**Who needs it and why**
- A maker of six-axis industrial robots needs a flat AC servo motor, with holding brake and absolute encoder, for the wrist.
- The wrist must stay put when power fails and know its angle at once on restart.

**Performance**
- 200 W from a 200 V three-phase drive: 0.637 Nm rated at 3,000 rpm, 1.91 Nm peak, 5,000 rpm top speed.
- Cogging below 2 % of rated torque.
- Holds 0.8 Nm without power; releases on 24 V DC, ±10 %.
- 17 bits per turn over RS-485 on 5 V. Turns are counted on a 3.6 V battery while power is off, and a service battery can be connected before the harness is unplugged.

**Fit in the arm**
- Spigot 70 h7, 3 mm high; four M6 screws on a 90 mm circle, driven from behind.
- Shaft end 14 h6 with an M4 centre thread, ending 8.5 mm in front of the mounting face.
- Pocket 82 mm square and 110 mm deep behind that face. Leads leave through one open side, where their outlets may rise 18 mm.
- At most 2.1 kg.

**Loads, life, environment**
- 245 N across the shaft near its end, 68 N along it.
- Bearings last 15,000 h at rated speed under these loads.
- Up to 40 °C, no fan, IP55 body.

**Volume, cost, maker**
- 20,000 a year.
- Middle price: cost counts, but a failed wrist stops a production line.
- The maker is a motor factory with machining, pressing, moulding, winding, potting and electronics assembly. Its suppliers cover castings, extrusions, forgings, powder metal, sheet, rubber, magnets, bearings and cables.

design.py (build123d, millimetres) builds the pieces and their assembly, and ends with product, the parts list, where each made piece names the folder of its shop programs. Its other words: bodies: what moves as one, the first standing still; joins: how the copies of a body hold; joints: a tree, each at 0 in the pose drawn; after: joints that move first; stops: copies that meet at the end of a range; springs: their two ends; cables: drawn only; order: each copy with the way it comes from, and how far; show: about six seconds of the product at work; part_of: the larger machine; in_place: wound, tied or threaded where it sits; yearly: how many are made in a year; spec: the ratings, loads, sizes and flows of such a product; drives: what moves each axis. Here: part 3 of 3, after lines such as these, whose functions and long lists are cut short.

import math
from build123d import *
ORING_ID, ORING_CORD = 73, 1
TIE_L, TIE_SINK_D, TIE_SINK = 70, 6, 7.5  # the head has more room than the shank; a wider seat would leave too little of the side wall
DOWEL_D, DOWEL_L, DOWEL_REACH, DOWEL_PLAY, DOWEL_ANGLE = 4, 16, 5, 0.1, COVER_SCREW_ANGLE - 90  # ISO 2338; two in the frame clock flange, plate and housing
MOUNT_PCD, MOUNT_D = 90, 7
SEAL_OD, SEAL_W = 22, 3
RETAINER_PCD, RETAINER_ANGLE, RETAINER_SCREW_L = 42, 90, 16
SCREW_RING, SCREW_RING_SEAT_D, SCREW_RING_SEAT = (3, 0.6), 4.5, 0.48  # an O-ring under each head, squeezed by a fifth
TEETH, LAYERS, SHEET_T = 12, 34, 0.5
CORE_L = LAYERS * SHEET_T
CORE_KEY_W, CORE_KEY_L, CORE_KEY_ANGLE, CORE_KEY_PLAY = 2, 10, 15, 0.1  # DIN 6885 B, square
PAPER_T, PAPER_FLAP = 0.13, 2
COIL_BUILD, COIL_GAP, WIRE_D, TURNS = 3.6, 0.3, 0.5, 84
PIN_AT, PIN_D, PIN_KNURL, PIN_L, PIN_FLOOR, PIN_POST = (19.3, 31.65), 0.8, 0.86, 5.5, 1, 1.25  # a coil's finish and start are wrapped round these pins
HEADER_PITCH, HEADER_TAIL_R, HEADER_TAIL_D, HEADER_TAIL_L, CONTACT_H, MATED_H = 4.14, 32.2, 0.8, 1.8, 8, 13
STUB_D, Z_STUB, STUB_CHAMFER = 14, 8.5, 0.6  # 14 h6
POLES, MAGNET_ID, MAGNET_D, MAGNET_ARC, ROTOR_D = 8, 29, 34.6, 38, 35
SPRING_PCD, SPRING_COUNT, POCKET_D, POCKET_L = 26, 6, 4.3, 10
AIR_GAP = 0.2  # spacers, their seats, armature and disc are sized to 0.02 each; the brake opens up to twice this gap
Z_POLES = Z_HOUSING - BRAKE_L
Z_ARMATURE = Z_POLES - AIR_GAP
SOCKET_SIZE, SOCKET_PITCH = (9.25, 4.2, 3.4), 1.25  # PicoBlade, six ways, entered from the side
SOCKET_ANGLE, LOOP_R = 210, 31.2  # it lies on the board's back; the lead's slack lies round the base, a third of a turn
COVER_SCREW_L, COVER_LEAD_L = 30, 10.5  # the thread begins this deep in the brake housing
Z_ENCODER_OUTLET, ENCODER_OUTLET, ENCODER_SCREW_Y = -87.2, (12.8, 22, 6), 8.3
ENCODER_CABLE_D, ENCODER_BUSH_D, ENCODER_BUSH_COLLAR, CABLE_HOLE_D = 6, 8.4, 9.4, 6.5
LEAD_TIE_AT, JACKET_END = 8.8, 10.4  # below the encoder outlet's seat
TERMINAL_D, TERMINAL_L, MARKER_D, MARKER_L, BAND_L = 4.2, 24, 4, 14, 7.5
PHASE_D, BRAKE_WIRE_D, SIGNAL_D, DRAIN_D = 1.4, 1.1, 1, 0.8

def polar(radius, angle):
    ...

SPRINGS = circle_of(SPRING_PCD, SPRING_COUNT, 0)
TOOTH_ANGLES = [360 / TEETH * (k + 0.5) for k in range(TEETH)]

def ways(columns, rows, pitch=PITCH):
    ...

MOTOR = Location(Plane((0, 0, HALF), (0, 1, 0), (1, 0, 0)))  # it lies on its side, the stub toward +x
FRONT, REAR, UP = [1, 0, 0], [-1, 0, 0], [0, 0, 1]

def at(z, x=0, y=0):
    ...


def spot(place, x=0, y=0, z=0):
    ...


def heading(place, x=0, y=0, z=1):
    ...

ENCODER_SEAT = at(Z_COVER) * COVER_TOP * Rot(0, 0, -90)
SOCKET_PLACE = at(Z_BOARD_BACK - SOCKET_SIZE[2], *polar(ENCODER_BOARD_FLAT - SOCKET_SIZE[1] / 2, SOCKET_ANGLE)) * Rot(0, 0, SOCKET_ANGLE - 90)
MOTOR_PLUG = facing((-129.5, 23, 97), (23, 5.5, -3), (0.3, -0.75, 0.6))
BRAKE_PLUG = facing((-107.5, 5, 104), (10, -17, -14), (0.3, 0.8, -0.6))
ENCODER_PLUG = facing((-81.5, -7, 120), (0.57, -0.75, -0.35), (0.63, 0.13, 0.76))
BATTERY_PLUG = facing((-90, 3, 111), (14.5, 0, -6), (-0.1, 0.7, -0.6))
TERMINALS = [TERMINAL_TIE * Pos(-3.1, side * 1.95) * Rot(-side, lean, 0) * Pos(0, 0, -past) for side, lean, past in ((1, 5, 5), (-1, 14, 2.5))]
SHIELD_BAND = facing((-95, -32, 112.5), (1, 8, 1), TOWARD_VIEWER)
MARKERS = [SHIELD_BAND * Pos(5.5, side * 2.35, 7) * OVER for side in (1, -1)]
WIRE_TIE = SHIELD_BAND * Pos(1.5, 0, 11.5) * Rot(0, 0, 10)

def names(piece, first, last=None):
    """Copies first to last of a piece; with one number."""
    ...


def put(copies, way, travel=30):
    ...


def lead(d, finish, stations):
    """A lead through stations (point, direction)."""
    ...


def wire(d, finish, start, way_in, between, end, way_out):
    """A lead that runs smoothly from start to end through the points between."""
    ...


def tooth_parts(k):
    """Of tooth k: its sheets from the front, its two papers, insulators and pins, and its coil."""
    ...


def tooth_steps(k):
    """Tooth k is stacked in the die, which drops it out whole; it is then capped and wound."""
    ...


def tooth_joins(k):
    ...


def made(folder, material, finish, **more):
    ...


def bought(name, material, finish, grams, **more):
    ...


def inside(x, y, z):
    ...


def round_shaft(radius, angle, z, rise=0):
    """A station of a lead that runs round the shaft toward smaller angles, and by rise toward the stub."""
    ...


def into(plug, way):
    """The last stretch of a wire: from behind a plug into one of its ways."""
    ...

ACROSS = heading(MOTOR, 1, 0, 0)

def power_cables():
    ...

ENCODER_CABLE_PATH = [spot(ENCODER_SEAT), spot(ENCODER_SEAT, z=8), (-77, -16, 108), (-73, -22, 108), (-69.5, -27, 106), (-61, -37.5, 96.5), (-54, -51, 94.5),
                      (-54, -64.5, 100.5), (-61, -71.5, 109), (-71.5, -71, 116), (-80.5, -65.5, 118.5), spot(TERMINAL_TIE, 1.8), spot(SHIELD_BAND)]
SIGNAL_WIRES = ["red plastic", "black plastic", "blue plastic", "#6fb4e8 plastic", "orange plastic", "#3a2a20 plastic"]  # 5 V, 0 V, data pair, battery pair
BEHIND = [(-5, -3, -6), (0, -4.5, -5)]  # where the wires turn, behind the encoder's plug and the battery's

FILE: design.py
def encoder_cables():
    yield wire(ENCODER_CABLE_D, "black rubber", spot(ENCODER_SEAT, z=-JACKET_END), heading(ENCODER_SEAT), ENCODER_CABLE_PATH, spot(SHIELD_BAND, z=BAND_L), heading(SHIELD_BAND))
    battery = ways(2, 2, 3)
    sockets = [(ENCODER_PLUG, way) for way in ways(2, 2, 3)] + [(BATTERY_PLUG, (x, y - SIGNAL_D / 2)) for x, y in battery[2:]]
    for k, (finish, (plug, way)) in enumerate(zip(SIGNAL_WIRES, sockets)):
        strand = polar(1.4, 60 * k)
        # the service loop: long enough to hold the cover 40 clear while the plug goes in; the base's wall keeps it off the disc
        row, side, bend = k - 2.5, 0.9 * (-1) ** k, 3.2 * SIGNAL_D
        z = Z_ENCODER_OUTLET + 1.1 * row
        yield lead(SIGNAL_D, finish, [
            (spot(SOCKET_PLACE, row * SOCKET_PITCH, SOCKET_SIZE[1] / 2, SOCKET_SIZE[2] / 2), heading(SOCKET_PLACE, 0, 1, 0)),
            round_shaft(LOOP_R - 0.5 * row, SOCKET_ANGLE - 23, z - 3.5, 0.4), round_shaft(LOOP_R, SOCKET_ANGLE - 55, z), round_shaft(LOOP_R, SOCKET_ANGLE - 85, z),
            (spot(ENCODER_SEAT, 0.9 * row, side - bend, -JACKET_END - bend), ACROSS), (spot(ENCODER_SEAT, 0.6 * row, side, -JACKET_END), heading(ENCODER_SEAT))])
        yield wire(SIGNAL_D, finish, spot(SHIELD_BAND, *strand, BAND_L), heading(SHIELD_BAND), [spot(WIRE_TIE, strand[0] - 0.5, strand[1]), spot(plug * Pos(*way), *BEHIND[k // 4])], *into(plug, way))
    # the shield's drain wire
    yield wire(DRAIN_D, "black plastic", spot(SHIELD_BAND, z=BAND_L), heading(SHIELD_BAND), [spot(WIRE_TIE, -0.5), spot(BATTERY_PLUG * Pos(*battery[0]), *BEHIND[1])], *into(BATTERY_PLUG, battery[0]))
    # each yellow wire is crimped into one contact with a wire of the battery pair
    for (plug, way), marker, terminal, y in zip([(BATTERY_PLUG, (x, y + SIGNAL_D / 2)) for x, y in battery[2:]], MARKERS, TERMINALS, (0.6, -0.6)):
        yield wire(SIGNAL_D, "yellow plastic", spot(plug, *way, 2), heading(plug, z=-1),
                   [spot(plug * Pos(*way), *BEHIND[1]), spot(WIRE_TIE, 4, 4 + 2 * y, 11), spot(WIRE_TIE, 1.6, y), spot(marker), spot(marker, z=MARKER_L)], spot(terminal, z=3), heading(terminal))


THREADS = [("Tie screw", 4, "Flange-1"), ("Cover screw", 4, "Brake housing-1"), ("Retainer screw", 3, "Bearing retainer-1"), ("Brake screw", 3, "Brake body-1"),
           ("End plate screw", 3, "Brake body-1"), ("Base screw", 3, "Brake housing-1"), ("Hub screw", 1, "Shaft-1"),
           ("Power outlet screw", 2, "Middle plate-1"), ("Encoder outlet screw", 2, "Encoder cover-1")]
KEYED_SHEET = tooth_parts(TOOTH_ANGLES.index((CORE_KEY_ANGLE - 90) % 360))[0][LAYERS // 4]
HEADER_NAME = f"board header, 3 ways, {HEADER_PITCH} mm, 300 V 7 A, keyed"
LOCKED = [(screw, holder) for piece, count, holder in THREADS for screw in names(piece, count)]

product = {
    "name": "Flat 200 W AC servo motor with brake and absolute encoder",
    "yearly": 20000,
    "part_of": "wrist of a six-axis industrial robot",
    "pieces": {
        "Flange": made("flange", "aluminium A380", "aluminium"),  # face and spigot are turned bright, while its sides keep their black paint
        "Stator frame": made("stator_frame", "aluminium 6063-T6", "black paint"),
        "Middle plate": made("middle_plate", "aluminium A380", "black paint"),
        "Brake housing": made("brake_housing", "aluminium A380", "black paint"),
        "Encoder cover": made("encoder_cover", "aluminium A380", "black paint"),
        "Bearing retainer": made("bearing_retainer", "steel DC01", "zinc steel"),
        "Lamination": made("lamination", "electrical steel M400-50A", "grey steel"),
        "End lamination": made("end_lamination", "electrical steel M400-50A", "grey steel"),
        "Insulator": made("insulator", "PBT-GF30 V0", "#e8e2cf plastic"),
        "Connection board": made("connection_board", "FR4", "green plastic"),
        "Shaft": made("shaft", "steel C45", "bright steel"),
        "Rotor yoke": made("rotor_yoke", "sintered steel", "grey steel"),
        "Brake body": made("brake_body", "sintered steel", "blackened steel"),
        "Brake spring": made("brake_spring", "spring steel", "bright steel"),
        "Armature": made("armature", "steel DC01", "nickel"),
        "Friction disc": made("friction_disc", "bakelite", "#5b4a3a plastic"),
        "Brake hub": made("brake_hub", "sintered steel", "grey steel"),
        "End plate": made("end_plate", "steel DC01", "nickel"),
        "Encoder base": made("encoder_base", "PPS-GF40", "black plastic"),
        "Encoder hub": made("encoder_hub", "aluminium 6061-T6", "aluminium"),
        "Encoder board": made("encoder_board", "FR4", "green plastic"),
        "Power outlet": made("power_outlet", "PBT-GF30 V0", "black plastic"),
        "Encoder outlet": made("encoder_outlet", "PBT-GF30 V0", "black plastic"),
        "Power gasket": made("power_gasket", "foam", "black rubber"),
        "Encoder gasket": made("encoder_gasket", "foam", "black rubber"),
        "Slot seal": made("slot_seal", "silicone", "black rubber"),
        "Insulating sheet": made("insulating_sheet", "PET", "#e8e2cf plastic"),
        "Label": made("label", "PET", "white plastic"),
        "Stator coil": bought(f"enamelled copper wire {WIRE_D} mm, class F, {TURNS} turns, 0.45 ohm", "copper", "copper", 9),
        "Slot paper": bought(f"aramid slot insulation paper {PAPER_T} mm, class H, {CORE_L} wide, from the roll", "paper", "#e6d9b8 plastic", 0.04),
        "Terminal pin": bought(f"bobbin terminal pin {PIN_D} x {PIN_L}, knurled foot, tinned brass", "brass", "tin", 0.03),
        "Stator header": bought(HEADER_NAME, "pa66", "natural white nylon", 0.35),
        "Header contact": bought(HEADER_NAME, "brass", "tin", 0.05),
        "Stator plug": bought("wire-to-board plug, 3 ways, 4.14 mm, 300 V 7 A, with crimp contacts", "pa66", "natural white nylon", 0.8),
        "Core key": bought("square-ended parallel key DIN 6885 B 2 x 2 x 10", "steel C45", "bright steel", 0.31),
        "Stator resin": bought("heat-conducting epoxy potting resin, class F", "epoxy resin", "clear", 28),
        "Magnet": bought("bread-loaf arc magnet NdFeB N38SH, R9.5 x R14.5 x 17, 2.8 thick, 38 degrees", "neodymium magnet", "nickel", 3.4),
        "Rotor band": bought("glass-fibre banding tape 0.2 mm, with epoxy", "glass fibre", "#c9b77a plastic", 1.5),
        "Brake coil": bought("potted brake coil 24 V 8 W, 72 ohm", "copper", "copper", 44),
        # both bearings are ordered with C3 clearance, of which the k5 seats leave about 0.011
        "Front bearing outer ring": {"bought": "BEARING 6002"},
        "Front bearing inner ring": {"bought": "BEARING 6002"},
        "Rear bearing outer ring": {"bought": "BEARING 6001"},
        "Rear bearing inner ring": {"bought": "BEARING 6001"},
        "Circlip": bought("shaft circlip DIN 471 15 x 1, groove 14.3 x 1.1", "spring steel", "blackened steel", 0.72),
        "Dowel": {"bought": f"ISO2338 {DOWEL_D}x{DOWEL_L}"},
        "Wave washer": bought("wave spring washer for bearing 6001, 27.6 x 23 x 0.3, 40 N", "spring steel", "bright steel", 0.43, flexible=True),
        "Shaft seal": bought(f"rotary shaft seal {STUB_D} x {SEAL_OD} x {SEAL_W}, springless, NBR", "rubber", "black rubber", 1.2),
        "Body O-ring": {"bought": f"ORING {ORING_ID}x{ORING_CORD}"},
        "Screw O-ring": {"bought": "ORING {}x{}".format(*SCREW_RING)},
        "Power bush": bought("rubber cable bush for 8.5, hole 10.6, NBR", "rubber", "black rubber", 0.5),
        "Encoder bush": bought("rubber cable bush for 6, hole 8.2, NBR", "rubber", "black rubber", 0.4),
        "Brake lead sleeve": bought("insulating sleeving, varnished glass braid, 2.4 x 0.4", "glass fibre", "white plastic", 0.02),
        "Brake spacer": bought("stainless spacer sleeve 3.2 x 5 x 7, ends ground", "stainless steel 303", "bright steel", 0.64),
        "Earth lug": bought("bare crimp ring terminal M3, 0.5 mm2", "copper", "tin", 0.4),
        "Earth washer": bought("spring lock washer M3, DIN 7980, square section, 3.1 x 5.6 x 1", "spring steel", "zinc steel", 0.1),
        "Encoder shim": bought("shim ring 3 x 6 x 0.5, steel, DIN 988", "steel", "bright steel", 0.08),
        "Washer shim": bought("shim ring 20 x 28 x 0.2, steel, DIN 988", "steel", "bright steel", 0.47),
        "Code disc": bought("glass code disc 46 x 14 x 1, absolute, 17 bit", "glass", "clear", 3.8),
        "Grating": bought("glass index grating 5.5 x 6 x 1.1", "glass", "clear", 0.1),
        "Photodiode array": bought("photodiode array for absolute encoders, 3.3 V, 7 x 7", "ceramic", "black plastic", 0.3),
        "Board socket": bought("board socket Molex PicoBlade 53261-0671, 6 ways, 1.25 mm, with its keyed plug", "PA6", "#f2f0e8 plastic", 0.25),
        "Encoder LED": bought("collimated infrared LED 850 nm, 20 mA, 4.7 mm can, pins 25 long", "steel", "nickel", 0.3),
        "Turn magnet": bought("ring magnet 12 x 6 x 2, magnetised across, neodymium", "neodymium magnet", "nickel", 1.27),
        "Tie screw": {"bought": f"ISO4762 M3x{TIE_L}", "finish": "blackened steel"},
        "Cover screw": {"bought": f"ISO7045 M3x{COVER_SCREW_L}", "finish": "blackened steel"},
        "Retainer screw": {"bought": f"ISO7045 M3x{RETAINER_SCREW_L}", "finish": "blackened steel"},
        "End plate screw": {"bought": "ISO7380 M3x14"},
        "Brake screw": {"bought": "ISO10642 M3x8"},
        "Earth screw": {"bought": "ISO4762 M3x6"},
        "Base screw": {"bought": "ISO7045 M2.5x6"},
        "Hub screw": {"bought": "ISO7380 M3x8", "finish": "stainless steel"},
        "Board screw": {"bought": "TAPPING 2.2x8"},
        "Power outlet screw": {"bought": "ISO7045 M2x6", "finish": "blackened steel"},
        "Encoder outlet screw": {"bought": "ISO7045 M2x10", "finish": "blackened steel"},
        "Motor plug": bought("soft-shell plug, 4 ways, 4.14 mm, 600 V 9 A, with crimp contacts", "PA6", "#e6d9a8 plastic", 2.5),
        "Brake plug": bought("soft-shell plug, 2 ways, 4.14 mm, 600 V 9 A, with crimp contacts", "PA6", "#dccc9c plastic", 1.4),
        "Encoder plug": bought("wire-to-wire plug, 4 ways, 3 mm, with crimp contacts", "PA6", "#f2f0e8 plastic", 2.2),
        "Battery plug": bought("wire-to-wire plug, 4 ways, 3 mm, small, with crimp contacts", "PA6", "#f2f0e8 plastic", 1),
        "Axis tag": bought("self-adhesive tag 9 x 7", "PET", "#e6d9b8 plastic", 0.02),
        "Backup terminal": bought("crimp bullet terminal 2 mm in a clear cover", "PVC", "clear", 0.6),
        "Marker sleeve": bought("wire marker sleeve 4 x 14", "PVC", "white plastic", 0.1),
        "Shield band": bought("copper foil tape, round the end of the cable's shield", "copper", "copper", 0.3),
        "Terminal tie": bought("nylon cable tie 2.5 wide, drawn round cable and terminals and cut short", "pa66", "natural white nylon", 0.3),
        "Lead tie": bought("nylon cable tie 2.5 wide, drawn round the cable and cut short", "pa66", "natural white nylon", 0.1),
        "Wire tie": bought("nylon cable tie 2.5 wide, drawn round the wires and cut short", "pa66", "natural white nylon", 0.3),
    },
    "bodies": {
        "stator": ["Flange-1"],
        # the friction disc also floats 0.1 along its splines when the brake opens
        "rotor": ["Shaft-1", "Rotor yoke-1", *names("Magnet", POLES), "Rotor band-1", "Front bearing inner ring-1", "Circlip-1", "Rear bearing inner ring-1", "Brake hub-1", "Friction disc-1",
                  "Encoder shim-1", "Encoder hub-1", "Code disc-1", "Turn magnet-1", "Hub screw-1"],
        "armature": ["Armature-1"],
    },
    "joints": [
        {"name": "shaft", "type": "hinge", "on": "stator", "moves": "rotor", "at": spot(MOTOR), "axis": FRONT, "after": {"brake": AIR_GAP}},
        {"name": "brake", "type": "slide", "on": "stator", "moves": "armature", "at": spot(at(Z_ARMATURE)), "axis": FRONT, "range": [0, AIR_GAP]},
    ],
    "stops": [{"joint": "brake", "at": 0, "between": ["Armature-1", "Friction disc-1"]}, {"joint": "brake", "at": AIR_GAP, "between": ["Armature-1", "Brake body-1"]}],
    "springs": [{"copy": f"Brake spring-{k + 1}", "from": ["stator", spot(at(Z_POLES + POCKET_L, x, y))], "to": ["armature", spot(at(Z_ARMATURE, x, y))]} for k, (x, y) in enumerate(SPRINGS)],
    # 0.36 N m/A at 1.8 A rated and 6 A peak; 5,000 rpm.
    # The brake holds 2 x 0.35 x 65 N x 21.6 mm = 1 N m. At 100 C and 21.6 V its coil pulls 200 N across 0.2 mm, and 68 N across 0.4 mm, where the springs push 62 N.
    "drives": [{"joint": "shaft", "by": ["Stator coil-1", "Magnet-1"], "rated": 0.637, "peak": 1.91, "speed": 30000, "brake": True}],

    "joins": [
        *[join for k in range(TEETH) for join in tooth_joins(k)],
        ["Stator resin-1", "Stator frame-1", "glue"],  # the frame is also shrunk over the ring of twelve teeth
        ["Core key-1", KEYED_SHEET, "glue"], ["Stator plug-1", "Stator header-1", "press"], *[[contact, "Connection board-1", "solder"] for contact in names("Header contact", 3)],
        *[[dowel, "Stator frame-1", "press"] for dowel in names("Dowel", 2)],
        ["Circlip-1", "Shaft-1", "snap"], ["Brake hub-1", "Shaft-1", "glue"],  # retaining compound takes up the play of the hub's flats
        ["Shaft seal-1", "Flange-1", "press"], ["Front bearing inner ring-1", "Shaft-1", "press"], ["Rear bearing inner ring-1", "Shaft-1", "press"],
        ["Rotor yoke-1", "Shaft-1", "press"], *[[magnet, "Rotor yoke-1", "glue"] for magnet in names("Magnet", POLES)],
        *[["Rotor band-1", magnet, "glue"] for magnet in names("Magnet", POLES)],
        ["Brake coil-1", "Brake body-1", "glue"], ["Brake lead sleeve-1", "Brake body-1", "glue"], ["Slot seal-1", "Middle plate-1", "press"], ["Insulating sheet-1", "Middle plate-1", "glue"],
        ["Encoder LED-1", "Encoder base-1", "glue"], ["Code disc-1", "Encoder hub-1", "glue"], ["Turn magnet-1", "Encoder hub-1", "glue"],
        ["Photodiode array-1", "Encoder board-1", "solder"], ["Grating-1", "Photodiode array-1", "glue"], ["Board socket-1", "Encoder board-1", "solder"],
        ["Encoder LED-1", "Encoder board-1", "solder"],
        ["Encoder board-1", "Encoder base-1", "glue"],  # a dab at each post keeps the alignment
        ["Power bush-1", "Power outlet-1", "press"], ["Encoder bush-1", "Encoder outlet-1", "press"],
        *[[screw, holder, "glue"] for screw, holder in LOCKED],  # threadlocker
        ["Label-1", "Stator frame-1", "glue"], ["Axis tag-1", "Encoder plug-1", "glue"], *[["Terminal tie-1", terminal, "tie"] for terminal in names("Backup terminal", 2)],
    ],
    # Rails, all from the drive in the robot's cabinet, which also holds the fuses and the stop circuit:
    #   motor    3 x 200 V, 2 A, 6 A peak   motor plug - U, V, W, 0.5 mm2 - stator plug - header - connection board - four coils a phase, in star
    #   earth                               motor plug - green-yellow, 0.5 mm2 - earth lug on the middle plate
    #   brake    24 V, 0.33 A               brake plug - two black wires, 0.3 mm2 - brake coil; it closes when the stop circuit cuts this rail
    #   encoder  5 V, 0.15 A                encoder plug, with the RS-485 pair - board socket; the LED's two pins are soldered into the board
    #   backup   3.6 V, 20 uA               battery plug - board socket - turn counter and battery monitor; the two terminals lie in parallel with it
    #   shield                              battery plug - drain wire - the encoder cable's shield
    "cables": [*power_cables(), *encoder_cables()],
    "order": [
        {"put": ["Flange-1"]}, put("Shaft seal-1", REAR), put("Body O-ring-1", REAR),
        {"group": "shaft", "steps": [{"put": ["Shaft-1"]}, put(["Front bearing inner ring-1", "Front bearing outer ring-1"], FRONT), put("Circlip-1", FRONT)]},
        put("@shaft", REAR, 40), put("Bearing retainer-1", REAR, 80),
        *[step for k in (1, 2, 3) for step in ({"group": f"sealed screw {k}", "steps": [{"put": [f"Retainer screw-{k}"]}, put(f"Screw O-ring-{k}", REAR)]}, put(f"@sealed screw {k}", FRONT))],
        {"group": "poles", "steps": [{"put": ["Rotor yoke-1"]}, put(names("Magnet", POLES), REAR), {"put": ["Rotor band-1"], "in_place": "wound"}]},
        # the stub stands on the press's anvil, so that the bearing takes none of the force
        put("@poles", REAR, 70),
        *[{"group": f"tooth {k + 1}", "steps": tooth_steps(k)} for k in range(TEETH)],
        {"group": "core", "steps": [{"put": ["@tooth 1"]}, *[put(f"@tooth {k + 1}", REAR, 35) for k in range(1, TEETH)], put("Core key-1", FRONT)]},
        {"group": "links", "steps": [{"put": ["Connection board-1"]}, put(["Stator header-1", *names("Header contact", 3)], REAR)]},
        # the frame is heated to 150 C for this; the coils' pins locate the board
        {"group": "stator", "steps": [{"put": ["Stator frame-1"]}, put("@core", REAR, 40), put("@links", REAR, 10), {"put": ["Stator resin-1"], "in_place": "poured"},
                                      put("Dowel-1", FRONT), put("Dowel-2", REAR)]},
        # a ram lowers the stator while a centre holds the shaft's tail, against the magnets' side pull
        put("@stator", REAR, 90),
        {"group": "field", "steps": [{"put": ["Brake body-1"]}, put("Brake lead sleeve-1", FRONT), put("Brake coil-1", REAR)]},
        # all six power wires are threaded through the slot and its seal at the bench, and the stator's plug is then loaded
        {"group": "plate", "steps": [
            {"put": ["Middle plate-1"]}, put("Body O-ring-2", FRONT), put("Body O-ring-3", REAR), put("Earth lug-1", REAR), put("Earth washer-1", REAR), put("Earth screw-1", REAR),
            put("@field", REAR), put(names("Brake screw", 3), FRONT), put("Insulating sheet-1", FRONT), put("Slot seal-1", UP)]},
        put("@plate", REAR, 60), put("Stator plug-1", REAR),
        # with the stub down; the armature is pushed home and held by its coil, and the disc is twisted until it drops onto the hub
        put(names("Brake spring", SPRING_COUNT), REAR), put(names("Brake spacer", 3), REAR), put("Armature-1", REAR), put("Brake hub-1", REAR),
        put("Friction disc-1", REAR), put("End plate-1", REAR), put(names("End plate screw", 3), REAR),
        put(["Rear bearing inner ring-1", "Rear bearing outer ring-1"], REAR),
        # the housing stands mouth up, shim and washer greased in place, and the motor is lowered into it
        {"group": "housing", "steps": [{"put": ["Brake housing-1"]}, put("Washer shim-1", FRONT, 40), put("Wave washer-1", FRONT, 40), put("Body O-ring-4", REAR)]},
        put("@housing", REAR, 45), put(names("Tie screw", 4), REAR, 80),
        {"group": "base", "steps": [{"put": ["Encoder base-1"]}, put("Encoder LED-1", REAR)]},
        put("@base", REAR), put(names("Base screw", 3), REAR),
        # the shim is chosen by gauging the tail's end against the base's posts
        {"group": "code wheel", "steps": [{"put": ["Encoder hub-1"]}, put("Turn magnet-1", REAR), put("Encoder shim-1", FRONT)]},
        put("@code wheel", REAR), put("Hub screw-1", REAR),
        # with the shaft turning under a camera, the disc is nudged until its tracks run true to 0.003, and the adhesive is set by UV light
        put("Code disc-1", REAR),
        {"group": "reader", "steps": [{"put": ["Encoder board-1"]}, put("Photodiode array-1", FRONT), put("Board socket-1", REAR), put("Grating-1", FRONT)]},
        # the board is moved until the signals are at their best, and screwed down. Direct current then pulls the rotor into line with phase U,
        # and the angle read there is stored in the controller's EEPROM as the offset for commutation.
        put("@reader", REAR), put(names("Board screw", 3), REAR),
        {"group": "encoder outlet", "steps": [{"put": ["Encoder outlet-1"]}, put("Encoder bush-1", heading(ENCODER_SEAT, z=-1))]},
        {"group": "cover", "steps": [{"put": ["Encoder cover-1"]}, put("Encoder gasket-1", UP), put("@encoder outlet", heading(ENCODER_SEAT)),
                                     put(names("Encoder outlet screw", 2), heading(ENCODER_SEAT)), {"put": ["Lead tie-1"], "in_place": "tied"}]},
        # the lead is plugged in on the board's back, in plain view, and its slack is laid round the base
        put("@cover", REAR), put(names("Cover screw", 4), REAR),
        {"group": "power outlet", "steps": [{"put": ["Power outlet-1"]}, put("Power bush-1", [0, 0, -1])]},
        put("Power gasket-1", UP), put("@power outlet", UP), put(names("Power outlet screw", 2), UP),
        put("Label-1", [0, -1, 0]),
        {"put": ["Shield band-1"], "in_place": "wound"},
        *[put(f"Marker sleeve-{k + 1}", heading(place)) for k, place in enumerate(MARKERS)],
        *[put(f"Backup terminal-{k + 1}", heading(place)) for k, place in enumerate(TERMINALS)],
        put("Motor plug-1", heading(MOTOR_PLUG)), put("Brake plug-1", heading(BRAKE_PLUG), 5), put("Battery plug-1", heading(BATTERY_PLUG), 5), put("Encoder plug-1", heading(ENCODER_PLUG)),
        put("Axis tag-1", heading(ENCODER_PLUG, 0, 1, 0)),
        {"put": ["Terminal tie-1", "Wire tie-1"], "in_place": "tied"},
    ],
    "show": [{"move": {"brake": AIR_GAP}, "seconds": 0.4}, {"move": {"shaft": 720}, "seconds": 2.2}, {"move": {"shaft": -90}, "seconds": 2}, {"move": {"shaft": 0}, "seconds": 1},
             {"move": {"brake": 0}, "seconds": 0.4}],
    "spec": {
        "grams": 1900,
        "mates": [["Flange-1", f"PCD {MOUNT_PCD}"]],
        "volts": 200, "watts": 200, "ip": 55,  # the body; the plugs lie inside the robot's arm
        "loads": [{"on": "Shaft-1", "newtons": 245, "way": [0, 0, -1], "at": inside(0, 0, Z_STUB - 2)}, {"on": "Shaft-1", "newtons": 68, "way": REAR, "at": inside(0, 0, Z_STUB)},
                  {"joint": "shaft", "newton_metres": 1.91}],
    },
}
